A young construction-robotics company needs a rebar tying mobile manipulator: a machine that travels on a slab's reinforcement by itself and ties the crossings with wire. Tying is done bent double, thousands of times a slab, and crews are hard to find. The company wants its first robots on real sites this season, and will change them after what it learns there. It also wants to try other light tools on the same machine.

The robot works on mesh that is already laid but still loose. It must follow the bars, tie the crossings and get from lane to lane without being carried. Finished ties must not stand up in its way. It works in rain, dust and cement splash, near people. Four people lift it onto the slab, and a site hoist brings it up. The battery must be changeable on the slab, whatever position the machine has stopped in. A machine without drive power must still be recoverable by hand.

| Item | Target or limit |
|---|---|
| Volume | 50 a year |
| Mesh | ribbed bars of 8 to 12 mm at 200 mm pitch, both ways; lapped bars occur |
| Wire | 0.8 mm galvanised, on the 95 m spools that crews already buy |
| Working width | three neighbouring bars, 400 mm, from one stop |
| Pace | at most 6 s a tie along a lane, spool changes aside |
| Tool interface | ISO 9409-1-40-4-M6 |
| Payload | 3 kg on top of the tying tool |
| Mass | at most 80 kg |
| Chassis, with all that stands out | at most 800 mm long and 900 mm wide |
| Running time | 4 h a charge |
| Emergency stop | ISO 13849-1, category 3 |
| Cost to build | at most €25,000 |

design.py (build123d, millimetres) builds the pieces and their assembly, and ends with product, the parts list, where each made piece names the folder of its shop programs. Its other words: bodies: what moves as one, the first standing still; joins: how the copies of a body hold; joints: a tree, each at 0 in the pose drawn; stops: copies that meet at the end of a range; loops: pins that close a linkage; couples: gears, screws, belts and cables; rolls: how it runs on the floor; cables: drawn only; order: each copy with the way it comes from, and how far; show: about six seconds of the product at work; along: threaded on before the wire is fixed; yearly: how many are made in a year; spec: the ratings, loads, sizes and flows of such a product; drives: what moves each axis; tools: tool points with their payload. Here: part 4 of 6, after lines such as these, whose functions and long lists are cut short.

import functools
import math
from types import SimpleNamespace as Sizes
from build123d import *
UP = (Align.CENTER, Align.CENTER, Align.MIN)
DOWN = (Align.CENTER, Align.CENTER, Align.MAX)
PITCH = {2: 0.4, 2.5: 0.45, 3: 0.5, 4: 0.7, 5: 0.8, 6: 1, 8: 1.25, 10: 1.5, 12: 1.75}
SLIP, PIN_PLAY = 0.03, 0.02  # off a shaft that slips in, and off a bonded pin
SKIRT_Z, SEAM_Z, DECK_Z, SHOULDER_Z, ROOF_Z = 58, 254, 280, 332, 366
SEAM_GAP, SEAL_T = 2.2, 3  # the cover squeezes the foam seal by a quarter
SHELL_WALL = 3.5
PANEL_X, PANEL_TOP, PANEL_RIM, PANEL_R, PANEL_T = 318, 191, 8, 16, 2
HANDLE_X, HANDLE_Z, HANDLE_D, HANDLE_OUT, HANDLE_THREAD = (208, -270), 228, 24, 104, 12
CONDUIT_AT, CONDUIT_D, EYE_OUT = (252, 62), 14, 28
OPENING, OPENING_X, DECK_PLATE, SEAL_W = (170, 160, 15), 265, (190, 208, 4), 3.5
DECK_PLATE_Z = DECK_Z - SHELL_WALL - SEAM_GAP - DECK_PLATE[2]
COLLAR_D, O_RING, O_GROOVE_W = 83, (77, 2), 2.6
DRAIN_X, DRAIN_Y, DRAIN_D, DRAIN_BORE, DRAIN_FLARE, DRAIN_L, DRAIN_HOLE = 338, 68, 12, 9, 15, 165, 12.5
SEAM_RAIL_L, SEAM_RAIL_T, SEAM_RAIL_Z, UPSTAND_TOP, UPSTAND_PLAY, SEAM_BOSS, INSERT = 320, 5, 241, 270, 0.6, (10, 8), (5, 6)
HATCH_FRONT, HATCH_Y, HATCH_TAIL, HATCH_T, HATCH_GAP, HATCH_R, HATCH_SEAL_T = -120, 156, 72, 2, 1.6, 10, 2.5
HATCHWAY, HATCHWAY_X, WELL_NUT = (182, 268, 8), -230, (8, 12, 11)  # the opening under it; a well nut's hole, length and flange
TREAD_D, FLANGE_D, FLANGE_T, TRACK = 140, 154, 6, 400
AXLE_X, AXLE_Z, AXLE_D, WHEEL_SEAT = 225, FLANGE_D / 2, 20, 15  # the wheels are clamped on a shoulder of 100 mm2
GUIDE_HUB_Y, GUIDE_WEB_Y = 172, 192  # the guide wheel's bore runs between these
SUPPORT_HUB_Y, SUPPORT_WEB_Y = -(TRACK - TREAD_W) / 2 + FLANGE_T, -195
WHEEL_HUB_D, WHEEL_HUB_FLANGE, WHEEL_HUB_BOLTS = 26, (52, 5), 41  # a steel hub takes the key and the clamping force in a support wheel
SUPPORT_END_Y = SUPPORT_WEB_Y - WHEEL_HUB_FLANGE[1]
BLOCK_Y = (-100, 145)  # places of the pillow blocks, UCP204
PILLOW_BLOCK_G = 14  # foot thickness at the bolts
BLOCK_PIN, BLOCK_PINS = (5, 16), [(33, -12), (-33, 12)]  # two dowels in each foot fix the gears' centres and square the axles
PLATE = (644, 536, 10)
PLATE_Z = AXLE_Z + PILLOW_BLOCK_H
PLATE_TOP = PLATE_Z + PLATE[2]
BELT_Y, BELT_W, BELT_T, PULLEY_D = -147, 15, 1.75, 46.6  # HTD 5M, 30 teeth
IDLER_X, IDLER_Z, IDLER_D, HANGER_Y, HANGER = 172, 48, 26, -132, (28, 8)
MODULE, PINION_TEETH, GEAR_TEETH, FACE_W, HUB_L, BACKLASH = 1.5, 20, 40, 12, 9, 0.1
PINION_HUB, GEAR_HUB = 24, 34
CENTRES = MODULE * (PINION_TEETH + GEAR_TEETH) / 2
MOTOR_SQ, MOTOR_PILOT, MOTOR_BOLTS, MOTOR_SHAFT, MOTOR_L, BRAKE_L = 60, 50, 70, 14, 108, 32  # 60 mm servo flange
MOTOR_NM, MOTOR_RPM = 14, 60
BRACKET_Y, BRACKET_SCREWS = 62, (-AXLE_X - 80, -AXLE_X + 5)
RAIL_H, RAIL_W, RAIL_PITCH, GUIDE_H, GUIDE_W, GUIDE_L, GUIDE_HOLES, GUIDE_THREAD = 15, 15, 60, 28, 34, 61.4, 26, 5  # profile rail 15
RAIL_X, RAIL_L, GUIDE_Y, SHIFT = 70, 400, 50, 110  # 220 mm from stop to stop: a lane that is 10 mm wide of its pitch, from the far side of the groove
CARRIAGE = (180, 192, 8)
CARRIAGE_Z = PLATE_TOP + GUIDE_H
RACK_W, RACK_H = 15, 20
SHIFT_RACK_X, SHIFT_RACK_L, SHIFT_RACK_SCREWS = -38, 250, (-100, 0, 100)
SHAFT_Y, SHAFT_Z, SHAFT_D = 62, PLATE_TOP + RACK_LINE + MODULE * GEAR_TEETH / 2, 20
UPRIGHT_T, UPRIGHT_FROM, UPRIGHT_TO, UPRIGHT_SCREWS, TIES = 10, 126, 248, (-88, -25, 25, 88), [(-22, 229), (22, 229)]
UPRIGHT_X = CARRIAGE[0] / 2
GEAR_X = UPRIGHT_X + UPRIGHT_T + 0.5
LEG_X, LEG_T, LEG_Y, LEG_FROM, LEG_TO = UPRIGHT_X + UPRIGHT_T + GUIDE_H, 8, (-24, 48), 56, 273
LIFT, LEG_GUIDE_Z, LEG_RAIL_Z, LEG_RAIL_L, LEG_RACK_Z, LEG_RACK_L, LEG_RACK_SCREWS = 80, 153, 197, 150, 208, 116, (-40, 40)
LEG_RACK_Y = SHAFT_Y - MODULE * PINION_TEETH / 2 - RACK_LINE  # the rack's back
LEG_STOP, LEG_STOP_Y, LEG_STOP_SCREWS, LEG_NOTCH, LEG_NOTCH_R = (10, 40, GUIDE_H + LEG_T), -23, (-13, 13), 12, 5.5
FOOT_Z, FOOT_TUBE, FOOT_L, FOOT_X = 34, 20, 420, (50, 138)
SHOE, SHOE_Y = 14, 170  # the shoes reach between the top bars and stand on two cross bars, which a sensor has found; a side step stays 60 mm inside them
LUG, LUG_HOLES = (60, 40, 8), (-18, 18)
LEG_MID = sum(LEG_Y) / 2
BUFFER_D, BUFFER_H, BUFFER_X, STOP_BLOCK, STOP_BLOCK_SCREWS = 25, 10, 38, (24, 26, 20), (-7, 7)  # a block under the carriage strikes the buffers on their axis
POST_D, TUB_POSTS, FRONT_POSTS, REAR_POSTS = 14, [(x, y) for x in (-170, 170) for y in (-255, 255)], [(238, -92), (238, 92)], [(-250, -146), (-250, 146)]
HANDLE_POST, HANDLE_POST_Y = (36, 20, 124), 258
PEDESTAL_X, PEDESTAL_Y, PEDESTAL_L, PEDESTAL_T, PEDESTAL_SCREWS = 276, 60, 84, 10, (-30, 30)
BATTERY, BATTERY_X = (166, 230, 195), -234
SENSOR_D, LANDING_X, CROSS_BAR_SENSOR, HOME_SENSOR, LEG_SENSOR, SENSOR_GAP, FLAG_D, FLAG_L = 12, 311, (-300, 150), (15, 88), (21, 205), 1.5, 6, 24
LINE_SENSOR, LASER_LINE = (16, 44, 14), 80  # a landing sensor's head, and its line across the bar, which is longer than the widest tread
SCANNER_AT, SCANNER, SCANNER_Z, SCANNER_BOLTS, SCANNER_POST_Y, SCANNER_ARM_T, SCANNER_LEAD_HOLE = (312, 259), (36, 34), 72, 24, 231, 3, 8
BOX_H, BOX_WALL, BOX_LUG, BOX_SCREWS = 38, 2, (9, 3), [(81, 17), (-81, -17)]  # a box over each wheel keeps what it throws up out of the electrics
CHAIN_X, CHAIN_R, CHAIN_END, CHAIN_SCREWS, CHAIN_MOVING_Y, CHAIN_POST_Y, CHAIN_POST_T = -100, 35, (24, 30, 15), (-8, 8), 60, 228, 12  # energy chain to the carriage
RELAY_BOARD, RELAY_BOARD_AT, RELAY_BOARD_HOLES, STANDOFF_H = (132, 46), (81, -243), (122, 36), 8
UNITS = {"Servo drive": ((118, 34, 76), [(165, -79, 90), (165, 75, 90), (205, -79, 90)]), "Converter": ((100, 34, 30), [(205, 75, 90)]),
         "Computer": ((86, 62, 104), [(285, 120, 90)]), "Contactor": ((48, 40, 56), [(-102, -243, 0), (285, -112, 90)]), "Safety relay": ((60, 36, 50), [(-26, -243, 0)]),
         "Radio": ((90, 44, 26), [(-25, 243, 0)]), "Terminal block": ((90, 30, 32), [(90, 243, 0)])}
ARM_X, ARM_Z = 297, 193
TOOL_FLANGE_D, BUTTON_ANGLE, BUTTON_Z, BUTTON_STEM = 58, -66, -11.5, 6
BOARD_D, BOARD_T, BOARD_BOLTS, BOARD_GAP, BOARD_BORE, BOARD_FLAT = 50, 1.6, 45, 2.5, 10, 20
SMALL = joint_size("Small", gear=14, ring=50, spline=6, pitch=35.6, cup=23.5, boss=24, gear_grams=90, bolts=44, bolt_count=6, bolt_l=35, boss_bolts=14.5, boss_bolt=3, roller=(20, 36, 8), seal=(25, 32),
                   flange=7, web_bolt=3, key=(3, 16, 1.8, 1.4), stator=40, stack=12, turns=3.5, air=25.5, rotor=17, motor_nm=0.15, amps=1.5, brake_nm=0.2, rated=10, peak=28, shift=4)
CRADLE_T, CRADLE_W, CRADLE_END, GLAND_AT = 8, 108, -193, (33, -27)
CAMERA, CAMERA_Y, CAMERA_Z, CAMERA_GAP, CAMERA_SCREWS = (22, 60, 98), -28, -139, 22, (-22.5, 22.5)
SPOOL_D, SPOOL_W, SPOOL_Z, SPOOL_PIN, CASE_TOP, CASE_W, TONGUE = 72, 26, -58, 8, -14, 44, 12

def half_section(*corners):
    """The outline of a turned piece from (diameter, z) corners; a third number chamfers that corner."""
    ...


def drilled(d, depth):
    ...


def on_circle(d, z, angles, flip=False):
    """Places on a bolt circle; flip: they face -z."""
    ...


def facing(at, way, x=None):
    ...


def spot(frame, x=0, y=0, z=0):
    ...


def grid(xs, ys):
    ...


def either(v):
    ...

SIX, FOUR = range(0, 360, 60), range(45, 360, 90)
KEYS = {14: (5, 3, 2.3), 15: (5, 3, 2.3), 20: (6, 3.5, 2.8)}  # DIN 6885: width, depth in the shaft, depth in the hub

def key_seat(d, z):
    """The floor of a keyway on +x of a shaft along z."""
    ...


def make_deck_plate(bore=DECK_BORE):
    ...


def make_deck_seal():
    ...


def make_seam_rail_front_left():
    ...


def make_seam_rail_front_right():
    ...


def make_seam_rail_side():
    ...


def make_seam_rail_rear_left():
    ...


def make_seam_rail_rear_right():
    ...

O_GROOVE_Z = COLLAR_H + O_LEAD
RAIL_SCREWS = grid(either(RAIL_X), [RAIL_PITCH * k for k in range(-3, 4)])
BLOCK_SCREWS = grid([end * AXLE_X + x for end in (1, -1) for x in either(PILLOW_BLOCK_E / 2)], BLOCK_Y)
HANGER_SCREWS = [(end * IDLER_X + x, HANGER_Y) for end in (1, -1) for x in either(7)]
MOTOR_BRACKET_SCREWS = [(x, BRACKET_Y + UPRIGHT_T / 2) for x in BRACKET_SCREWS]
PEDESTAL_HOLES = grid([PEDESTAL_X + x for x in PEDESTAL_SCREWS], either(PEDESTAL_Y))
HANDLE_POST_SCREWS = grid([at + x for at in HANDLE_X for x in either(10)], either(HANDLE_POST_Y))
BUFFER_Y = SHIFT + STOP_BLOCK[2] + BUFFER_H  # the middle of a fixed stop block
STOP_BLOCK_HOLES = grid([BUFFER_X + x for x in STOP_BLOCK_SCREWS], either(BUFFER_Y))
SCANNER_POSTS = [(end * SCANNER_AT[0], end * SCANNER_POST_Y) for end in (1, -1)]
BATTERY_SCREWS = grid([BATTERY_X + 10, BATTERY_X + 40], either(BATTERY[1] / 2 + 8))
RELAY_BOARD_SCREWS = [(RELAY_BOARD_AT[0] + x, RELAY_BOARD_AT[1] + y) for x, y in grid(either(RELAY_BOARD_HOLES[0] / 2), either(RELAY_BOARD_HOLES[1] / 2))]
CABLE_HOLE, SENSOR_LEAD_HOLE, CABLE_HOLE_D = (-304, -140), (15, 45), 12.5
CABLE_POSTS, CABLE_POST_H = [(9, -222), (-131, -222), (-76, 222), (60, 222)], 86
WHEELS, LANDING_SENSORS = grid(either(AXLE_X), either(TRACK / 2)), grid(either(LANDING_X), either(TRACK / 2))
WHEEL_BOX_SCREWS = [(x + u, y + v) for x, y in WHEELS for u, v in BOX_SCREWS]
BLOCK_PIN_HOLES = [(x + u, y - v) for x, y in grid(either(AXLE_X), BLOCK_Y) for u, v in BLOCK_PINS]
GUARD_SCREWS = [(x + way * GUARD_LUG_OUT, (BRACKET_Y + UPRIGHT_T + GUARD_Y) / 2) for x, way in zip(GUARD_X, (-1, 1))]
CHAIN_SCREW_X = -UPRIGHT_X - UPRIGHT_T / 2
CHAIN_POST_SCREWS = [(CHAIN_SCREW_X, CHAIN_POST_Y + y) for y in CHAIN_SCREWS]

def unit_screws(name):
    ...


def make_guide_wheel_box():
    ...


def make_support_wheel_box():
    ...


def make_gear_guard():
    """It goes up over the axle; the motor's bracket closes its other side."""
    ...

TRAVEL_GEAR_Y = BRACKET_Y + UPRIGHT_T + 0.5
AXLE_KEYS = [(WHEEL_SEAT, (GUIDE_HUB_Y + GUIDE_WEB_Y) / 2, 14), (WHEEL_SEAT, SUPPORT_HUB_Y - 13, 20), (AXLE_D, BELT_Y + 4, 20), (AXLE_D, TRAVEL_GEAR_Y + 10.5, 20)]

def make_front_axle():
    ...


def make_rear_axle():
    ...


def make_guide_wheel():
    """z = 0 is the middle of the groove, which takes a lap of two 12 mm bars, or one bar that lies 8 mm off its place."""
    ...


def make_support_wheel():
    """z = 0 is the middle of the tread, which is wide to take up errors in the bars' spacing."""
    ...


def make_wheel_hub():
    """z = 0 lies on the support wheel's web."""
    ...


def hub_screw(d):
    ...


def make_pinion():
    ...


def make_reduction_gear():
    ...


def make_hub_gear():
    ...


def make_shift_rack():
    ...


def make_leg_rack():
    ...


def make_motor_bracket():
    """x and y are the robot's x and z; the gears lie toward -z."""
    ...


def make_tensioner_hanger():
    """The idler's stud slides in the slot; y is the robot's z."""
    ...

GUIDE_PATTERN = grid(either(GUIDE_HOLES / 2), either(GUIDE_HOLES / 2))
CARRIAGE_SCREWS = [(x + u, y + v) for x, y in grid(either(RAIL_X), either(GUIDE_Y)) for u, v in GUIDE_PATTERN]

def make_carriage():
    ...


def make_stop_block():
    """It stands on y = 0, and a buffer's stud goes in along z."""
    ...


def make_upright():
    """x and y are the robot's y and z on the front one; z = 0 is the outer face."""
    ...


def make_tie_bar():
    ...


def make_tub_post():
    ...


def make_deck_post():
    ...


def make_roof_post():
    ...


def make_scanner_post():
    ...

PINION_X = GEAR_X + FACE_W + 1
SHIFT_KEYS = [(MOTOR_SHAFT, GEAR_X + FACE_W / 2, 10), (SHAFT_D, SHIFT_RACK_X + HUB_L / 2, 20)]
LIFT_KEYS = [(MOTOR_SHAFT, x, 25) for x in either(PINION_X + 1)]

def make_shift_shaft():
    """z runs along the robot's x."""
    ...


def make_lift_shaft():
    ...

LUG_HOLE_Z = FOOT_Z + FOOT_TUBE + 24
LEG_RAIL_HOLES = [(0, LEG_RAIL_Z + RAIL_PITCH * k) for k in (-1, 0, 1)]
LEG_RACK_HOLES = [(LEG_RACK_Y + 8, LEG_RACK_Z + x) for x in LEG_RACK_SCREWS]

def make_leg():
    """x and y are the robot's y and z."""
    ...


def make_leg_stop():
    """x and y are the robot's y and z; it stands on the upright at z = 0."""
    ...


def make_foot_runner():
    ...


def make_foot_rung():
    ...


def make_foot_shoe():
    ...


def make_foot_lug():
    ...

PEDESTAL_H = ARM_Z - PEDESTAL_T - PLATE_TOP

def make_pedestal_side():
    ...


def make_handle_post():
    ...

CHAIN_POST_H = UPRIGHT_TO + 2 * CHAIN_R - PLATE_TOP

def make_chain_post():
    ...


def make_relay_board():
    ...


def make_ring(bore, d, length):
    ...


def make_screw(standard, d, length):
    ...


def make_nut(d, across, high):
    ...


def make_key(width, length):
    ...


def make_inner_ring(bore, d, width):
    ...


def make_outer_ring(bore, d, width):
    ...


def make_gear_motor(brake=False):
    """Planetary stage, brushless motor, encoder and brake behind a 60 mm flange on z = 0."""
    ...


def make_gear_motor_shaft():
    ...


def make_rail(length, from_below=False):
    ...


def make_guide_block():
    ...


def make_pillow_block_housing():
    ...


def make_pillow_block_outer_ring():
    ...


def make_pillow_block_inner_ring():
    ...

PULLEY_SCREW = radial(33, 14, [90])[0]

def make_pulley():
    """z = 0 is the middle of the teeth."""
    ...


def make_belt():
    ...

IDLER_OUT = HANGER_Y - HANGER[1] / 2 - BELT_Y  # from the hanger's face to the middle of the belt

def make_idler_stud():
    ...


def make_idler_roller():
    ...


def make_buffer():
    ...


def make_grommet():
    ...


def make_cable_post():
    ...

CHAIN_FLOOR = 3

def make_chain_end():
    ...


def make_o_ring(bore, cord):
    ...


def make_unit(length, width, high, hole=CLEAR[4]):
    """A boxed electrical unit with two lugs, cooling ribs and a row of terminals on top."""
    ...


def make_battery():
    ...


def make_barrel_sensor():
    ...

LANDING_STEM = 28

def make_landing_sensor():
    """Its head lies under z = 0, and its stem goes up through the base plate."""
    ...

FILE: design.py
def make_well_nut():
    """Its flange lies on z = 0. The rubber sleeve is pushed into its hole, and swells behind the wall as the screw draws up the brass nut at its end."""
    d, length, flange = WELL_NUT
    with BuildPart() as nut:
        revolve(half_section((4, HATCH_GAP), (flange, HATCH_GAP), (flange, 0), (d + 0.2, 0), (d + 0.2, -length, 0.6), (4, -length)), Axis.Z)
    return nut.part


def fitting(thread, behind, *head):
    """A panel fitting: the panel's face lies on z = 0."""
    with BuildPart() as body:
        revolve(half_section((0, -behind), (thread - 2, -behind), (thread - 2, -12), (thread, -12), (thread, 0), *head), Axis.Z)
    return body.part


STOP_STROKE = 3


def make_stop_button():
    return fitting(22, 42, (32, 0), (32, 12 - STOP_STROKE, 2), (10 + 0.2, 12 - STOP_STROKE), (10 + 0.2, 2 - STOP_STROKE), (0, 2 - STOP_STROKE))


def make_stop_button_head():
    with BuildPart() as head:
        revolve(half_section((0, 2), (10, 2), (10, 12), (22, 12), (30, 18), (30, 26), (24, 31), (12, 33), (0, 33.5)), Axis.Z)
    return head.part


def make_start_button():
    return fitting(16, 30, (26, 0), (26, 4, 1.5), (18, 4), (18, 5), (0, 5))


def make_key_switch():
    with BuildPart() as switch:
        add(fitting(16, 34, (22, 0), (22, 14, 2), (0, 14)))
        with BuildSketch(Plane.XZ):
            with Locations((0, 27)):
                RectangleRounded(24, 20, 8)
                Circle(3, mode=Mode.SUBTRACT)
            with Locations((0, 15)):
                Rectangle(9, 6)
        extrude(amount=2, both=True)
    return switch.part


def make_antenna(d, knee, length, lean):
    with BuildPart() as antenna:
        add(fitting(12, 18, (16, 0), (16, 4), (d + 1, 4), (d + 1, knee), (0, knee)))
        with Locations(Pos(0, 0, knee) * Rot(0, -lean, 0)):
            Sphere(d / 2 + 1)
            Cone(d / 2, d / 4, length, align=UP)
    return antenna.part


def make_monitoring_camera():
    with BuildPart() as camera:
        add(fitting(16, 16, (24, 0), (24, 4), (0, 4)))
        with Locations((0, 0, 4)):
            Box(42, 40, 24, align=UP)
        with Locations(facing((21, 0, 16), (1, 0, 0))):
            Cylinder(9, 5, align=UP)
    return camera.part


def make_cover_gland():
    with BuildPart() as gland:
        revolve(half_section((CONDUIT_D + 0.2, -12), (22, -12), (22, 0), (28, 0), (28, 4), (22, 4), (22, 18, 1.5), (CONDUIT_D + 0.2, 18)), Axis.Z)
    return gland.part


def make_drain_tube():
    neck, mouth = (DRAIN_D - DRAIN_FLARE) / 2, DRAIN_BORE + DRAIN_FLARE - DRAIN_D
    with BuildPart() as tube:
        revolve(half_section((DRAIN_BORE, -DRAIN_L), (DRAIN_D, -DRAIN_L), (DRAIN_D, neck), (DRAIN_FLARE, 0), (mouth, 0), (DRAIN_BORE, neck)), Axis.Z)
    return tube.part


CAMERA_OUTLET = facing((13, 0, 11), (1, 0, 0))


def make_tool_gland():
    """Two hinged halves close round the conduit's end. The camera's lead leaves by the side outlet with its plug on."""
    with BuildPart() as gland:
        revolve(half_section((8, -CRADLE_T), (12, -CRADLE_T), (12, 0), (22, 0), (22, 2), (19, 2), (19, 24, 1.5), (CONDUIT_D + 0.2, 24), (CONDUIT_D + 0.2, 6), (8, 6)), Axis.Z)
        with Locations(CAMERA_OUTLET):
            Cylinder(4, 5, align=DOWN)
            drilled(5, 10)
    return gland.part


def make_charging_socket():
    return fitting(22, 14, (30, 0), (30, 6, 1.5), (0, 6))


def make_obstacle_sensor():
    return fitting(18, 30, (22, 0), (22, 4, 1), (0, 4))


def make_brake_release():
    return fitting(16, 30, (22, 0), (22, 6, 1), (15, 6), (15, 3), (0, 3))


def make_breaker():
    return fitting(22, 40, (28, 0), (28, 4, 1), (14, 4), (14, 14, 2), (0, 14))


def make_knob(high):
    return fitting(8, 13, (12, 0), (12, high, 1), (0, high))


def make_teach_button():
    with BuildPart() as button:
        revolve(half_section((0, -BUTTON_STEM), (4 - SLIP, -BUTTON_STEM, 0.3), (4 - SLIP, 0), (10, 0), (10, 3, 1), (0, 3)), Axis.Z)
    return button.part


CONDUIT_EYE = Pos(SMALL.tube / 2 + EYE_OUT, 0, 0) * Rot(40, 0, 0)


def make_conduit_holder():
    """A strap round the forearm, with an eye on a stem."""
    with BuildPart() as holder:
        Cylinder(SMALL.tube / 2 + 1.5, 10)
        with Locations(Rot(0, 90, 0)):
            Cylinder(4, SMALL.tube / 2 + EYE_OUT, align=UP)
        Cylinder(SMALL.tube / 2, 10, mode=Mode.SUBTRACT)
        with Locations(CONDUIT_EYE):
            Cylinder(CONDUIT_D / 2 + 3, 10)
            Cylinder(CONDUIT_D / 2 + 0.5, 10, mode=Mode.SUBTRACT)
    return holder.part


def make_depth_camera():
    with BuildPart() as camera:
        Box(*CAMERA)
        fillet(camera.edges().filter_by(Axis.Z), 5)
        with Locations(*[Pos(0, y, -CAMERA[2] / 2) * Rot(180, 0, 0) for y in (-19, 0, 19)]):
            drilled(12, 1.5)  # two lenses and the projector
        with Locations(*[facing((CAMERA[0] / 2, 0, z), (1, 0, 0)) for z in CAMERA_SCREWS]):
            drilled(3, 7)
    return camera.part


def make_spool():
    half = SPOOL_W / 2
    with BuildPart() as spool:
        revolve(half_section((SPOOL_PIN + 0.3, -half), (SPOOL_D, -half), (SPOOL_D, 2 - half), (SPOOL_D - 8, 2 - half), (SPOOL_D - 8, half - 2), (SPOOL_D, half - 2), (SPOOL_D, half), (SPOOL_PIN + 0.3, half)), Axis.Z)
    return spool.part


def make_shoulder_screw(d, length, thread, stud):
    """z = 0 is the end of the shoulder."""
    head = length + 0.65 * d
    with BuildPart() as screw:
        revolve(half_section((0, -stud), (thread, -stud, 0.3), (thread, 0), (d - 0.05, 0), (d - 0.05, length), (1.7 * d, length), (1.7 * d, head, 0.3), (0, head)), Axis.Z)
        with BuildSketch(Plane.XY.offset(head)):
            RegularPolygon(d / 4, 6, major_radius=False)
        extrude(amount=-0.4 * d, mode=Mode.SUBTRACT)
    return screw.part


# ---------------------------------------------------------------- the list of pieces
PIECES, SHAPES, PLACES = {}, {}, {}
BODIES, JOINS, JOINTS, COUPLES, LOOPS, DRIVES, STOPS, ORDER = {"chassis": []}, [], [], [], [], [], [], []
X, Y, Z = Vector(1, 0, 0), Vector(0, 1, 0), Vector(0, 0, 1)
ALU, STRONG, CAST, STEEL, MILD = "aluminium 6061-T6", "aluminium 7075-T6", "aluminium A356", "steel C45", "mild steel S235"
GEAR_STEEL = "case-hardening steel 16MnCr5"  # the spur gears' teeth have a case of 60 HRC, and run in grease
WHITE, BLUE, ORANGE = "#eceee8 paint", "#3c74d6 paint", "#e0703c paint"


def made(name, material, finish, make, *sizes, **more):
    PIECES[name] = {"folder": name.lower().replace(" ", "_"), "material": material, "finish": finish, **more}
    SHAPES[name] = functools.partial(make, *sizes)
    return name


def bought(name, sold_as, finish, grams, make, *sizes, **more):
    PIECES[name] = {"bought": sold_as, **({"finish": finish} if finish else {}), **({"grams": grams} if grams else {}), **more}
    SHAPES[name] = functools.partial(make, *sizes)
    return name


def thread(male, d, at, depth, pitch=None):
    """A thread that runs from a place along its -z."""
    at = at if isinstance(at, Location) else Pos(*at)
    return {"male": male, "d": d, "pitch": pitch or PITCH[d], "from": list(at.position), "to": list((at * Pos(0, 0, -depth)).position)}


def fit(piece, at, body="chassis"):
    """Places a copy on a body and gives its name."""
    PLACES.setdefault(piece, []).append(at)
    BODIES.setdefault(body, []).append(name := f"{piece}-{len(PLACES[piece])}")
    return name


def axis(at, way=1):
    return Plane(at).z_dir * way


def put(steps, names, way=None, travel=0, **more):
    steps.append({"put": [names] if isinstance(names, str) else list(names), **({"from": list(way), "travel": travel} if way else {}), **more})
    return names


def group(name):
    """Steps that are done aside; the group is then put as "@name"."""
    return {"group": name, "steps": []}


def put_group(steps, aside, way, travel):
    steps.append(aside)
    put(steps, "@" + aside["group"], way, travel)


SCREW_NAMES = {"ISO4762": "Cap screw", "ISO10642": "Countersunk screw", "ISO7380": "Button screw", "ISO4026": "Set screw", WHITE: "White screw", BLUE: "Blue screw"}


def screws(steps, standard, d, length, places, body="chassis", paint=None, reach=0, then=None, **more):
    """Each comes in along its own axis, from so much further out, or round a corner; those that come the same way go in one step."""
    piece = bought(f"{SCREW_NAMES[paint or standard]} M{d}x{length}", f"{standard} M{d}x{length}", paint, None, make_screw, standard, d, length)
    ways = {}
    for at in places:
        ways.setdefault(tuple(round(v, 6) for v in axis(at)), []).append(fit(piece, at, body))
    for way, names in ways.items():
        out = length + 2 + reach
        put(steps, names, **({"path": [list(Vector(way) * out), list(then)]} if then else {"way": way, "travel": out}), **more)


def join(a, b, how):
    JOINS.append([a, b, how])


def hinge(name, on, at, span=None):
    JOINTS.append({"name": name, "type": "hinge", "on": on, "moves": name, "at": list(at.position), "axis": list(axis(at)), **({"range": span} if span else {})})


def slide(name, on, at, way, span):
    JOINTS.append({"name": name, "type": "slide", "on": on, "moves": name, "at": list(at), "axis": list(way), "range": span})


def couple(follows, drive, ratio, follower, driver, **more):
    COUPLES.append({"follows": follows, "drive": drive, **({"ratio": ratio} if ratio else {}), "between": [follower, driver], **more})


def bearing(name, sold_as, size, at, outer_on, inner_on, grams=(None, None)):
    finish = "ground steel" if grams[0] else None
    return [fit(bought(f"{name} {ring} ring", sold_as, finish, g, make, *size), at, body) for ring, make, body, g in zip(("outer", "inner"), (make_outer_ring, make_inner_ring), (outer_on, inner_on), grams)]


def dowel(d, length):
    """It is bonded into its hole with retaining compound."""
    return bought(f"Dowel pin {d}x{length}", f"hardened parallel pin {d} f7 x {length}, steel", "ground steel", round(d * d * length / 162, 1), make_ring, 0, d - PIN_PLAY, length)


def parallel_key(width, length):
    return bought(f"Key {width}x{length}", f"parallel key DIN6885 A {width} x {width} x {length}, steel C45", "bright steel", None, make_key, width, length, material=STEEL)


def key(steps, shaft_at, d, z, length, body):
    at = shaft_at * Location(key_seat(d, z))
    return put(steps, fit(parallel_key(KEYS[d][0], length), at, body), axis(at), 8)


# ---------------------------------------------------------------- chassis, in the order of assembly
def gear_motor(steps, name, at, on, turn, brake=False):
    """A gear motor behind a plate; its shaft is turned so that its pinion meshes."""
    sold_as = f"brushless servo motor 48 V 100 W with 50 to 1 planetary gearbox, {MOTOR_RPM} rpm, {MOTOR_NM} N m, encoder" + (", spring brake" if brake else "")
    kind = "Braked gear motor" if brake else "Gear motor"
    case = fit(bought(kind, sold_as, "black paint", 1750 if brake else 1400, make_gear_motor, brake, threads=[thread(False, 5, p, 12) for p in on_circle(MOTOR_BOLTS, 0, FOUR)]), at, on)
    shaft = fit(bought(f"{kind} shaft", sold_as, "bright steel", 70, make_gear_motor_shaft), at * Rot(0, 0, turn), name)
    put(steps, [case, shaft], axis(at, -1), 35)
    screws(steps, "ISO10642", 5, 20, [at * p for p in on_circle(MOTOR_BOLTS, UPRIGHT_T, FOUR)], on)
    hinge(name, on, at)
    return [case, shaft], hub_wheel(steps, "Pinion", at * Rot(0, 0, turn) * Pos(0, 0, UPRIGHT_T + 0.5), name, 25)


def hub_wheel(steps, piece, at, body, travel):
    """A keyed pinion or gear, and the set screw in its hub."""
    make, hub, bore, length = (make_pinion, PINION_HUB, MOTOR_SHAFT - SLIP, 5) if piece == "Pinion" else (make_hub_gear, GEAR_HUB, AXLE_D, 6)
    wheel = put(steps, fit(made(piece, GEAR_STEEL, "blackened steel", make), at, body), axis(at), travel)
    screws(steps, "ISO4026", 4, length, [at * hub_screw(bore + 2 * length)], body)
    return wheel


def build_slide():
    """Rails, carriage and the shift and lift drives."""
    rail_unit, top = "profile rail and carriage 15, standard, 11.4 kN", Pos(0, 0, PLATE_TOP)
    block_threads = [thread(False, 4, (x, y, GUIDE_H), GUIDE_THREAD) for x, y in GUIDE_PATTERN]
    for x in either(RAIL_X):
        at = top * Pos(x, 0, 0) * Rot(0, 0, 90)
        rail = fit(bought("Shift rail", rail_unit, "ground steel", 580, make_rail, RAIL_L), at)
        put(ORDER, [rail, *[fit(bought("Shift block", rail_unit, "ground steel", 180, make_guide_block, threads=block_threads), at * Pos(y, 0, 0), "shift") for y in either(GUIDE_Y)]], Z, 30)
    pushed = {f"Shift block-{k + 1}": [0, RAIL_PITCH if k % 2 else -RAIL_PITCH, 0] for k in range(4)}  # off the holes that they cover
    for covered, more in ((False, {}), (True, {"aside": pushed})):
        screws(ORDER, "ISO4762", 4, 18, [top * Pos(x, y, RAIL_H - 5.3) for x, y in RAIL_SCREWS if (abs(y) == RAIL_PITCH) == covered], **more)
    rack = put(ORDER, fit(made("Shift rack", STEEL, "blackened steel", make_shift_rack), facing((SHIFT_RACK_X, -SHAFT_Y, PLATE_TOP), X, Y)), Z, 30)
    screws(ORDER, "ISO10642", 5, 18, [facing((SHIFT_RACK_X, y - SHAFT_Y, PLATE_Z), -Z) for y in SHIFT_RACK_SCREWS])
    buffer = bought("Buffer", f"rubber buffer {BUFFER_D} x {BUFFER_H} with M6 stud, 600 N a mm", "black rubber", 14, make_buffer, threads=[thread(True, 6, (0, 0, 0), 9)])
    block, blocks = made("Stop block", ALU, "aluminium", make_stop_block), [facing((BUFFER_X, y, PLATE_TOP), -Y, X) for y in either(BUFFER_Y)]
    put(ORDER, [fit(block, at) for at in blocks], Z, 10)
    screws(ORDER, "ISO10642", 5, 20, [facing((x, y, PLATE_Z), -Z) for x, y in STOP_BLOCK_HOLES])
    buffers = [put(ORDER, fit(buffer, facing(spot(at, 0, STOP_BLOCK[1] / 2, end * STOP_BLOCK[2] / 2), -end * Y)), -end * Y, 12) for end, at in zip((-1, 1), blocks)]
    barrel_sensor(ORDER, "Proximity switch", PROXIMITY, Pos(*HOME_SENSOR, CARRIAGE_Z - SENSOR_GAP), top * Pos(*HOME_SENSOR))
    grommet = bought("Grommet", f"rubber bush for a {CABLE_HOLE_D} mm hole, 8.5 bore, {PLATE[2]} mm panel", "black rubber", 1, make_grommet, material="rubber")
    for hole in (CABLE_HOLE, SENSOR_LEAD_HOLE):
        join(put(ORDER, fit(grommet, top * Pos(*hole)), Z, 15), "Base plate-1", "press")
    aside = group("carriage")
    put(aside["steps"], fit(made("Carriage", ALU, "aluminium", make_carriage), Pos(0, 0, CARRIAGE_Z), "shift"))
    striker = put(aside["steps"], fit(block, facing((BUFFER_X, 0, CARRIAGE_Z), Y, X), "shift"), -Z, 10)
    screws(aside["steps"], "ISO10642", 5, 18, [Pos(BUFFER_X + x, 0, CARRIAGE_Z + CARRIAGE[2]) for x in STOP_BLOCK_SCREWS], "shift")
    put_group(ORDER, aside, Z, 40)
    screws(ORDER, "ISO10642", 4, 12, [Pos(x, y, CARRIAGE_Z + CARRIAGE[2]) for x, y in CARRIAGE_SCREWS], "shift")
    slide("shift", "chassis", (0, 0, CARRIAGE_Z), Y, [-SHIFT, SHIFT])
    STOPS.extend({"joint": "shift", "at": end, "between": [striker, stop]} for end, stop in zip(either(SHIFT), buffers))

    shafts = {"shift shaft": facing((0, -SHAFT_Y, SHAFT_Z), X, Y), "lift shaft": facing((0, SHAFT_Y, SHAFT_Z), X, Y)}
    shift_shaft, lift_shaft = fit(made("Shift shaft", STEEL, "bright steel", make_shift_shaft), shafts["shift shaft"], "shift shaft"), fit(made("Lift shaft", STEEL, "bright steel", make_lift_shaft), shafts["lift shaft"], "lift shaft")
    geared, ends = group("shift shaft"), {}
    put(geared["steps"], shift_shaft)
    key(geared["steps"], shafts["shift shaft"], *SHIFT_KEYS[1], "shift shaft")
    rack_gear = hub_wheel(geared["steps"], "Hub gear", shafts["shift shaft"] * Pos(0, 0, SHIFT_RACK_X - FACE_W / 2), "shift shaft", 170)
    put_group(ORDER, geared, Z, 40)
    for end, leg, motor in ((-1, "rear leg", "lift motor"), (1, "lift", "shift motor")):
        aside = group(f"{leg} upright")
        steps, face = aside["steps"], facing((end * (UPRIGHT_X + UPRIGHT_T), 0, 0), end * X, end * Y)
        upright = put(steps, fit(made("Upright", ALU, "aluminium", make_upright), face, "shift"))
        for (body, at), shaft in zip(shafts.items(), (shift_shaft, lift_shaft)):
            rings = put(steps, bearing("Bearing 6002", "BEARING 6002", (15, 32, 9), facing(at.position + end * UPRIGHT_X * X, end * X), "shift", body), -end * X, 12)
            join(rings[0], upright, "press")
            join(rings[1], shaft, "press")  # K6 and k5 seats, drawn at their nominal size
        motor_parts, pinion = gear_motor(steps, motor, face * Pos(-SHAFT_Y, SHAFT_Z + CENTRES, -UPRIGHT_T), "shift", 180 / PINION_TEETH, end < 0)
        rail_at = lambda z: facing((end * LEG_X, 0, z), -end * X, Z)
        unit = "profile rail and carriage 15, tapped from below, 11.4 kN"
        block = fit(bought("Leg block", unit, "ground steel", 180, make_guide_block, threads=block_threads), rail_at(LEG_GUIDE_Z), "shift")
        rail = fit(bought("Leg rail", unit, "ground steel", 220, make_rail, LEG_RAIL_L, True, threads=[thread(False, 5, facing((RAIL_PITCH * k, 0, 0), -Z), 9) for k in (-1, 0, 1)]), rail_at(LEG_RAIL_Z), leg)
        put(steps, [block, rail], end * X, 30)
        screws(steps, "ISO4762", 4, 14, [face * Pos(u, LEG_GUIDE_Z + v, -UPRIGHT_T) * Rot(180, 0, 0) for u, v in GUIDE_PATTERN], "shift")
        if end < 0:
            seat = face * Pos(-LEG_SENSOR[0], LEG_SENSOR[1])
            barrel_sensor(steps, "Proximity switch", PROXIMITY, seat * Pos(0, 0, GUIDE_H + LEG_T - FLAG_L - SENSOR_GAP), seat, "shift")
        else:
            put(ORDER, lift_shaft, X, 50)
        put_group(ORDER, aside, end * X, 50)
        screws(ORDER, "ISO10642", 5, 20, [face * Pos(y, CARRIAGE_Z + CARRIAGE[2] / 2, 0) for y in UPRIGHT_SCREWS], "shift")
        ends[end] = Sizes(leg=leg, face=face, motor=motor, motor_parts=motor_parts, pinion=pinion)
    put(ORDER, [fit(made("Tie bar", ALU, "aluminium", make_tie_bar), facing((-UPRIGHT_X, *tie), X), "shift") for tie in TIES], Z, 40)
    screws(ORDER, "ISO10642", 5, 20, [e.face * Pos(*tie) for e in ends.values() for tie in TIES], "shift")
    for (body, at), shaft, end in zip(shafts.items(), (shift_shaft, lift_shaft), (1, -1)):
        hinge(body, "shift", at)
        for d, z, length in SHIFT_KEYS[:1] if end > 0 else LIFT_KEYS:
            key(ORDER, at, d, z, length, body)
        gear = put(ORDER, fit(made("Reduction gear", GEAR_STEEL, "blackened steel", make_reduction_gear), facing(at.position + end * GEAR_X * X, end * X, Y), body), end * X, 40)
        join(gear, shaft, "glue")  # retaining compound; the key carries the torque
        couple(ends[end].motor, body, -end * GEAR_TEETH / PINION_TEETH, ends[end].pinion, gear)
    per_mm = lambda teeth: 360 / (math.pi * MODULE * teeth)
    couple("shift shaft", "shift", -per_mm(GEAR_TEETH), rack_gear, rack)
    force = lambda teeth: round(0.9 * MOTOR_NM * GEAR_TEETH / PINION_TEETH / (MODULE * teeth / 2000), -1)
    speed = lambda teeth: round(MOTOR_RPM * 6 * PINION_TEETH / GEAR_TEETH / per_mm(teeth))
    for joint, end, teeth in (("shift", 1, GEAR_TEETH), ("lift", -1, PINION_TEETH)):
        DRIVES.append({"joint": joint, "by": ends[end].motor_parts, "rated": force(teeth), "peak": 2 * force(teeth), "speed": speed(teeth), "brake": end < 0})
    for end, e in ends.items():
        pinion = hub_wheel(ORDER, "Pinion", facing((end * PINION_X, SHAFT_Y, SHAFT_Z), end * X, Y), "lift shaft", 25)
        leg_rack = build_leg(end, e)
        if end > 0:
            couple("lift shaft", "lift", per_mm(PINION_TEETH), pinion, leg_rack)
        else:
            couple(e.leg, "lift shaft", 1 / per_mm(PINION_TEETH), leg_rack, pinion)


PROXIMITY = "inductive proximity switch M12, 24 V, 4 mm on any metal"


def panel_nut(d):
    return bought(f"Panel nut M{d}", f"panel nut M{d} x 1", "nickel", d / 8, make_nut, d, d + (4 if d > 10 else 2), 3, threads=[thread(False, d, (0, 0, 3), 3, 1)])


def barrel_sensor(steps, name, sold_as, at, seat, body="chassis"):
    """It is screwed in to its gap, and locked by a nut on that seat."""
    put(steps, fit(bought(name, sold_as, "nickel", 25, make_barrel_sensor, threads=[thread(True, SENSOR_D, (0, 0, 0), 32, 1)]), at, body), axis(seat), 45)
    put(steps, fit(panel_nut(SENSOR_D), seat, body), axis(seat), 32)


def build_leg(end, e):
    """A leg comes up through the base plate; its foot is welded aside and bolted on from below."""
    at = facing((end * (LEG_X + LEG_T / 2), 0, 0), X, Y)
    outer = lambda y, z: facing((end * (LEG_X + LEG_T), y, z), end * X)
    leg = put(ORDER, fit(made("Leg", ALU, "aluminium", make_leg), at, e.leg), -Z, 175)
    rack = fit(made("Leg rack", STEEL, "blackened steel", make_leg_rack), facing((end * (LEG_X - RACK_W / 2), LEG_RACK_Y, LEG_RACK_Z), -X, Z), e.leg)
    put(ORDER, rack, path=[[0, -5, 0], [0, 0, 130]])
    if end < 0:  # the pin that stands before the proximity switch only while the legs are up
        join(put(ORDER, fit(dowel(FLAG_D, FLAG_L), outer(*LEG_SENSOR) * Pos(0, 0, -FLAG_L), e.leg), end * X, 26), leg, "glue")
    screws(ORDER, "ISO4762", 5, 16, [outer(*spot) for spot in LEG_RAIL_HOLES], e.leg)
    screws(ORDER, "ISO4762", 6, 20, [outer(*spot) for spot in LEG_RACK_HOLES], e.leg)
    stop = put(ORDER, fit(made("Leg stop", ALU, "aluminium", make_leg_stop), e.face * Pos(end * LEG_STOP_Y, LEG_GUIDE_Z), "shift"), end * X, 40)
    screws(ORDER, "ISO4762", 5, 45, [outer(LEG_STOP_Y, LEG_GUIDE_Z + z) for z in LEG_STOP_SCREWS], "shift")
    foot, z = group(f"{e.leg} foot"), FOOT_Z + FOOT_TUBE / 2
    runner = lambda x: fit(made("Foot runner", MILD, "black paint", make_foot_runner), facing((end * x, 0, z), Y, X), e.leg)
    outside = put(foot["steps"], runner(FOOT_X[1]))
    rungs = put(foot["steps"], [fit(made("Foot rung", MILD, "black paint", make_foot_rung), facing((end * sum(FOOT_X) / 2, y, z), X, Y), e.leg) for y in either(FOOT_L / 2 - FOOT_TUBE)], Z, 25)
    inside = put(foot["steps"], runner(FOOT_X[0]), Z, 25)
    lug = put(foot["steps"], fit(made("Foot lug", MILD, "black paint", make_foot_lug), facing((end * (LEG_X + LEG_T + LUG[2] / 2), LEG_MID, FOOT_Z + FOOT_TUBE), X, Y), e.leg), Z, 10)
    shoes = put(foot["steps"], [fit(made("Foot shoe", MILD, "black paint", make_foot_shoe), facing((end * sum(FOOT_X) / 2, y, FOOT_Z - SHOE / 2), X, Y), e.leg) for y in either(SHOE_Y)], -Z, 15)
    for a, b in [*grid([*rungs, *shoes], (outside, inside)), (lug, outside)]:
        join(a, b, "weld")  # MIG fillet welds in a jig
    put_group(ORDER, foot, -Z, 50)
    screws(ORDER, "ISO7380", 8, 16, [outer(LEG_MID + y, LUG_HOLE_Z) * Pos(0, 0, LUG[2]) for y in LUG_HOLES], e.leg)
    slide(e.leg, "shift", (end * LEG_X, 0, LEG_GUIDE_Z), -Z, [0, LIFT])
    STOPS.extend({"joint": e.leg, "at": value, "between": [leg, stop]} for value in (0, LIFT))
    return rack


def fit_wheel(steps, at, side, body):
    """A keyed wheel on that end of an axle, with its washer and screw."""
    washer_at, middle = facing(spot(at, z=GUIDE_WEB_Y if side > 0 else SUPPORT_END_Y), side * Y), at * Pos(0, 0, side * TRACK / 2)
    key(steps, at, *AXLE_KEYS[side < 0], body)
    if side > 0:
        put(steps, fit(made("Guide wheel", MILD, "zinc steel", make_guide_wheel), middle, body), Y, 45)
    else:
        aside = group(f"{body} support wheel")
        put(aside["steps"], fit(made("Support wheel", "acetal (POM)", "black plastic", make_support_wheel), middle, body))
        put(aside["steps"], fit(made("Wheel hub", STEEL, "zinc steel", make_wheel_hub), at * Pos(0, 0, SUPPORT_WEB_Y), body), -Y, 80)
        screws(aside["steps"], "ISO4762", 5, 20, [at * p for p in on_circle(WHEEL_HUB_BOLTS, SUPPORT_END_Y, FOUR, True)], body, reach=25)
        put_group(steps, aside, -Y, 45)
    put(steps, fit(bought("Wheel washer", "large washer 6.4 x 30 x 2", "zinc steel", 10, make_ring, 6.4, 30, 2), washer_at, body), side * Y, 50)
    screws(steps, "ISO4762", 6, 16, [washer_at * Pos(0, 0, 2)], body)

def build_running_gear():
    """Both axles lie on the bench at their distance. The endless belt goes over their bare ends, then the support wheels, and all goes on to the dowels as one."""
    under = lambda x, y: facing((x, y, PLATE_Z), -Z, X)
    pulleys, both, axles = [], group("axles"), {body: facing((end * AXLE_X, 0, AXLE_Z), Y, X) for end, body in ((-1, "travel"), (1, "front axle"))}
    for pin in put(ORDER, [fit(dowel(*BLOCK_PIN), Pos(x, y, PLATE_Z - BLOCK_PIN[1] / 2)) for x, y in BLOCK_PIN_HOLES], -Z, 12):
        join(pin, "Base plate-1", "glue")
    for end, (body, at) in zip((-1, 1), axles.items()):
        aside = group(body)
        steps, along = aside["steps"], lambda y: at * Pos(0, 0, y)
        axle = put(steps, fit(made("Rear axle", STEEL, "bright steel", make_rear_axle) if end < 0 else made("Front axle", STEEL, "bright steel", make_front_axle), at, body))
        if end < 0:
            key(steps, at, *AXLE_KEYS[3], body)
            gear = hub_wheel(steps, "Hub gear", along(TRAVEL_GEAR_Y), body, 140)
        for y, side in zip(BLOCK_Y, (-1, 1)):
            unit, foot = "pillow block UCP204, shaft 20, 33.3 high, bolts 95 apart, with two dowel holes", facing((end * AXLE_X, y, PLATE_Z), -Z, -side * X)
            block = put(steps, [fit(bought("Pillow block housing", unit, "green paint", 500, make_pillow_block_housing, material="cast iron"), foot),
                                fit(bought("Pillow block outer ring", unit, "bright steel", 88, make_pillow_block_outer_ring, material="bearing steel 100Cr6 with rubber seals"), foot),
                                fit(bought("Pillow block inner ring", unit, "bright steel", 72, make_pillow_block_inner_ring, material="bearing steel 100Cr6"), foot, body)], side * Y, 120)
            join(block[2], axle, "clamp")  # by the ring's own two grub screws
        key(steps, at, *AXLE_KEYS[2], body)
        pulley = bought("Pulley", "timing pulley HTD 5M, 30 teeth, 15 mm belt, bore 20, keyway", "aluminium", 85, make_pulley, threads=[thread(False, 5, PULLEY_SCREW, 6.5)])
        pulleys.append(put(steps, fit(pulley, along(BELT_Y), body), -Y, 75))
        screws(steps, "ISO4026", 5, 6, [along(BELT_Y) * PULLEY_SCREW * Pos(0, 0, -0.5)], body)
        fit_wheel(steps, at, 1, body)
        put_group(both["steps"], aside, -Z, 80)
        hinge(body, "chassis", at)
    belt = bought("Belt", "timing belt round-tooth 5 mm, 15 wide, endless, 1050 long, 210 teeth", "black rubber", 55, make_belt, material="rubber", flexible=True)
    belt = put(both["steps"], fit(belt, facing((0, BELT_Y, 0), -Y, X)), in_place="opened")
    for body, at in axles.items():
        fit_wheel(both["steps"], at, -1, body)
    put_group(ORDER, both, -Z, 80)
    bolts = [under(x, y) * Pos(0, 0, PILLOW_BLOCK_G) for x, y in BLOCK_SCREWS]
    put(ORDER, [fit(bought("Heavy washer", "heavy washer 10.5 x 25 x 4, DIN 7349", "zinc steel", 13, make_ring, 10.5, 25, 4), at) for at in bolts], -Z, 60)
    put(ORDER, [fit(bought("Lock washer", "wedge lock washer 10.7 x 16.6 x 2.5", "zinc steel", 2, make_ring, 10.7, 16.6, 2.5), at * Pos(0, 0, 4)) for at in bolts], -Z, 60)
    screws(ORDER, "ISO4762", 10, 30, [at * Pos(0, 0, 6.5) for at in bolts])
    couple("front axle", "travel", None, *pulleys, belt=belt)
    for end, body in ((1, "front idler"), (-1, "rear idler")):
        aside, unit = group(body), "belt idler 26 x 18 on an M8 stud, ball bearing"
        at = facing((end * IDLER_X, HANGER_Y - HANGER[1] / 2, IDLER_Z), -Y)
        put(aside["steps"], fit(made("Tensioner hanger", ALU, "aluminium", make_tensioner_hanger), facing((end * IDLER_X, HANGER_Y, 0), -Y, X)))
        roller = fit(bought("Idler roller", unit, "bright steel", 45, make_idler_roller), at * Pos(0, 0, IDLER_OUT - 8.9), body)
        put(aside["steps"], [fit(bought("Idler stud", unit, "bright steel", 30, make_idler_stud, threads=[thread(True, 8, (0, 0, -6), 11)]), at), roller], -Y, 20)
        put(aside["steps"], fit(bought("Nut M8", "ISO4032 M8", None, None, make_nut, 8, 13, 6.8), at * Pos(0, 0, -HANGER[1]) * Rot(180, 0, 0)), Y, 12)
        put_group(ORDER, aside, -Z, 80)
        hinge(body, "chassis", at)
        couple(body, "travel", None, pulleys[0], roller, belt=belt)
    aside = group("travel motor")
    put(aside["steps"], fit(made("Motor bracket", ALU, "aluminium", make_motor_bracket), facing((0, BRACKET_Y + UPRIGHT_T / 2, 0), -Y, X)))
    motor, pinion = gear_motor(aside["steps"], "travel motor", facing((-AXLE_X - CENTRES, BRACKET_Y, AXLE_Z), Y, X), "chassis", 180 / PINION_TEETH, True)
    ORDER.append(aside)
    put(ORDER, "@travel motor", path=[[-28, 0, 0], [0, 0, -80]])
    screws(ORDER, "ISO10642", 5, 20, [Pos(x, y, PLATE_TOP) for x, y in [*HANGER_SCREWS, *MOTOR_BRACKET_SCREWS]])
    put(ORDER, fit(made("Gear guard", "PA12", "white plastic", make_gear_guard), Location()), -Z, 75)
    screws(ORDER, "ISO4762", 4, 10, [under(x, y) * Pos(0, 0, BOX_LUG[1]) for x, y in GUARD_SCREWS], reach=60)
    for x, y in WHEELS:
        box = made("Guide wheel box", "PA12", "white plastic", make_guide_wheel_box) if y > 0 else made("Support wheel box", "PA12", "white plastic", make_support_wheel_box)
        put(ORDER, fit(box, Pos(x, y, PLATE_TOP)), Z, 45)
    screws(ORDER, "ISO4762", 4, 10, [Pos(x, y, PLATE_TOP + BOX_LUG[1]) for x, y in WHEEL_BOX_SCREWS])
    couple("travel motor", "travel", -GEAR_TEETH / PINION_TEETH, pinion, gear)
    torque = round(0.95 * MOTOR_NM * GEAR_TEETH / PINION_TEETH)
    DRIVES.append({"joint": "travel", "by": motor, "rated": torque, "peak": 2 * torque, "speed": MOTOR_RPM * 6 * PINION_TEETH / GEAR_TEETH, "brake": True})


def build_posts():
    """Everything that is screwed to the base plate from below goes on before the axles."""
    below = lambda spots: [facing((x, y, PLATE_Z), -Z) for x, y in spots]
    put(ORDER, [fit(made("Pedestal side", ALU, "aluminium", make_pedestal_side), facing((PEDESTAL_X, y, PLATE_TOP + PEDESTAL_H / 2), -Y, X)) for y in either(PEDESTAL_Y)], Z, 20)
    put(ORDER, [fit(made("Handle post", ALU, "aluminium", make_handle_post), facing((x, y, PLATE_TOP), -Y, X)) for x, y in grid(HANDLE_X, either(HANDLE_POST_Y))], Z, 20)
    put(ORDER, [*[fit(made("Deck post", ALU, "aluminium", make_deck_post), Pos(x, y, PLATE_TOP)) for x, y in FRONT_POSTS],
                *[fit(made("Roof post", ALU, "aluminium", make_roof_post), Pos(x, y, PLATE_TOP)) for x, y in REAR_POSTS]], Z, 20)
    screws(ORDER, "ISO10642", 6, 20, below([*PEDESTAL_HOLES, *FRONT_POSTS, *REAR_POSTS]))
    screws(ORDER, "ISO10642", 6, 25, below(HANDLE_POST_SCREWS))
    put(ORDER, fit(made("Chain post", ALU, "aluminium", make_chain_post), facing((CHAIN_SCREW_X, CHAIN_POST_Y, PLATE_TOP), X, Y)), Z, 20)
    screws(ORDER, "ISO10642", 5, 20, below(CHAIN_POST_SCREWS))
    put(ORDER, [fit(made("Tub post", ALU, "aluminium", make_tub_post), Pos(x, y, SKIRT_Z + SHELL_WALL)) for x, y in TUB_POSTS], -Z, 20)
    put(ORDER, [fit(made("Scanner post", ALU, "aluminium", make_scanner_post), Pos(x, y, SCANNER_Z + SCANNER_ARM_T)) for x, y in SCANNER_POSTS], -Z, 20)
    screws(ORDER, "ISO10642", 6, 20, [Pos(x, y, PLATE_TOP) for x, y in [*TUB_POSTS, *SCANNER_POSTS]])


UNIT_RATINGS = {"Servo drive": ("low-voltage servo drive 48 V 5 A, 10 A peak, CAN, brake output", "black paint", 280), "Converter": ("DC converter 48 V to 24 V 6 A, fused, with remote on input", "aluminium", 200),
                "Computer": ("embedded vision computer 24 V 40 W, fanless, CAN, USB 3, Ethernet", "dark grey paint", 900), "Contactor": ("DC contactor 48 V 60 A, 24 V coil, with mirror contact", "black plastic", 250),
                "Safety relay": ("two-channel safety relay 24 V, category 3, with monitored start and contactor feedback", "#e0c040 plastic", 160), "Radio": ("wireless router 24 V 6 W", "dark grey paint", 180),
                "Terminal block": ("distribution block 48 V, 8 ways, 60 A, with soft start and self-resetting electronic fuses", "grey plastic", 150)}


def build_electrics():
    top = Pos(0, 0, PLATE_TOP)
    put(ORDER, fit(bought("Battery", "lithium iron phosphate battery 48 V 20 Ah with protection and thermistor", "dark grey plastic", 9000, make_battery), top * Pos(BATTERY_X, 0, 0)), Z, 260)
    screws(ORDER, "ISO4762", 6, 12, [top * Pos(x, y, 4) for x, y in BATTERY_SCREWS])
    for name, (size, places) in UNITS.items():
        put(ORDER, [fit(bought(name, *UNIT_RATINGS[name], make_unit, *size), top * Pos(x, y, 0) * Rot(0, 0, turn)) for x, y, turn in places], Z, 160)
    screws(ORDER, "ISO4762", 4, 10, [top * Pos(x, y, 3) for name in UNITS for x, y in unit_screws(name)], reach=160)
    put(ORDER, [fit(bought("Board spacer", "aluminium spacer 3.2 x 6 x 8", "aluminium", 0.5, make_ring, 3.2, 6, STANDOFF_H), top * Pos(x, y, 0)) for x, y in RELAY_BOARD_SCREWS], Z, 20)
    put(ORDER, fit(made("Relay board", "FR4", "green", make_relay_board), top * Pos(*RELAY_BOARD_AT, STANDOFF_H)), Z, 40)
    screws(ORDER, "ISO4762", 3, 16, [top * Pos(x, y, STANDOFF_H + BOARD_T) for x, y in RELAY_BOARD_SCREWS])
    barrel_sensor(ORDER, "Cross bar sensor", "laser photoelectric sensor M12, 24 V, 250 mm, 2 mm spot, background suppression", facing((*CROSS_BAR_SENSOR, PLATE_Z - 4), -Z), top * Pos(*CROSS_BAR_SENSOR))
    landing = bought("Landing sensor", f"laser line photoelectric sensor on an M12 stem, 24 V, line {LASER_LINE} mm long at 90 mm, background suppression, sees an 8 mm bar anywhere on it", "black plastic", 40,
                     make_landing_sensor, threads=[thread(True, SENSOR_D, (0, 0, LANDING_STEM - 8), LANDING_STEM - 10, 1)])
    put(ORDER, [fit(landing, Pos(x, y, PLATE_Z)) for x, y in LANDING_SENSORS], -Z, 35)
    put(ORDER, [fit(panel_nut(SENSOR_D), top * Pos(x, y)) for x, y in LANDING_SENSORS], Z, 22)
    end = bought("Chain end", "end bracket of an energy chain, 10 x 20 inside, radius 35", "black plastic", 5, make_chain_end)
    for body, y, z in (("chassis", CHAIN_POST_Y, PLATE_TOP + CHAIN_POST_H), ("shift", CHAIN_MOVING_Y, UPRIGHT_TO)):
        put(ORDER, fit(end, Pos(CHAIN_X, y, z), body), Z, 20)
        screws(ORDER, "ISO10642", 3, 8, [Pos(CHAIN_SCREW_X, y + v, z + CHAIN_FLOOR) for v in CHAIN_SCREWS], body, reach=12)
    post = bought("Cable post", "cable tie post M4 with a 22 mm loop", "black plastic", 5, make_cable_post, threads=[thread(True, 4, (0, 0, 0), 8)])
    put(ORDER, [fit(post, top * Pos(x, y)) for x, y in CABLE_POSTS], Z, 12)


def panel_fitting(steps, piece, at, d, travel=45, wall=SHELL_WALL, body="chassis"):
    """A fitting goes in from outside, and its nut on from behind the wall."""
    PIECES[piece]["threads"] = [thread(True, d, (0, 0, -1), 11, 1)]
    put(steps, fit(piece, at, body), axis(at), travel)
    put(steps, fit(panel_nut(d), at * Pos(0, 0, -wall - 3), body), axis(at, -1), travel)


def shell_screws(places, length=14):
    """Large washers spread the screws' load on the plastic."""
    washer = bought("Shell washer", "wide washer 6.4 x 18 x 1.6", "zinc steel", 3, make_ring, 6.4, 18, 1.6)
    put(ORDER, [fit(washer, at) for at in places], axis(places[0]), 10)
    screws(ORDER, "ISO7380", 6, length, [at * Pos(0, 0, 1.6) for at in places])


def trim(steps, piece, make, at, out, shell):
    join(put(steps, fit(made(piece, "acrylic", "#e4e6dc plastic", make), at * Pos(0, 0, out * PANEL_T / 2)), axis(at, out), 10), shell, "glue")


def build_deck():
    put(ORDER, fit(bought("Deck O-ring", "ORING {}x{}".format(*O_RING), None, None, make_o_ring, *O_RING), Pos(ARM_X, 0, ARM_Z + O_GROOVE_Z + O_GROOVE_W / 2)), in_place="opened")
    aside, top = group("deck"), Pos(0, 0, DECK_PLATE_Z + DECK_PLATE[2])
    plate = put(aside["steps"], fit(made("Deck plate", ALU, BLUE, make_deck_plate), Pos(0, 0, DECK_PLATE_Z)))
    join(put(aside["steps"], fit(bought("Deck seal", FOAM_STRIP, "black rubber", 2, make_deck_seal, material="foam"), top), Z, 10), plate, "glue")
    panel_fitting(aside["steps"], bought("Conduit gland", "conduit gland M22 for 14 mm conduit", "grey plastic", 12, make_cover_gland), top * Pos(*CONDUIT_AT), 22, wall=DECK_PLATE[2])
    put_group(ORDER, aside, Z, 80)
    put(ORDER, [fit(bought("Deck spacer", f"aluminium spacer 6.4 x {POST_D} x {SEAM_GAP}", "aluminium", 0.7, make_ring, 6.4, POST_D, SEAM_GAP), top * Pos(x, y)) for x, y in FRONT_POSTS], Z, 10)
    drain = bought("Drain tube", f"flared PVC drain tube {DRAIN_D} x {DRAIN_BORE}, cut to {DRAIN_L}", "grey plastic", 11, make_drain_tube)
    for y in either(DRAIN_Y):
        join(put(ORDER, fit(drain, top * Pos(DRAIN_X, y)), Z, DRAIN_L + 5), plate, "glue")  # bedded in polyurethane sealant


# The lengths of the seam rail: piece, its place, and the screws that go into it
SEAM_RAILS = [("Seam rail rear right", make_seam_rail_rear_right, Location(), [4]), ("Seam rail front right", make_seam_rail_front_right, Location(), [5]),
              ("Seam rail rear left", make_seam_rail_rear_left, Location(), [10]), ("Seam rail front left", make_seam_rail_front_left, Location(), [11]),
              *[("Seam rail side", make_seam_rail_side, Pos(x, 0) * Rot(0, 0, turn), [k, k + 1]) for x, turn, k in ((0, 180, 0), (SEAM_RAIL_L, 180, 2), (-SEAM_RAIL_L, 0, 6), (0, 0, 8))]]
FOAM_STRIP = f"self-adhesive EPDM foam strip {SEAL_W} x {SEAL_T}"
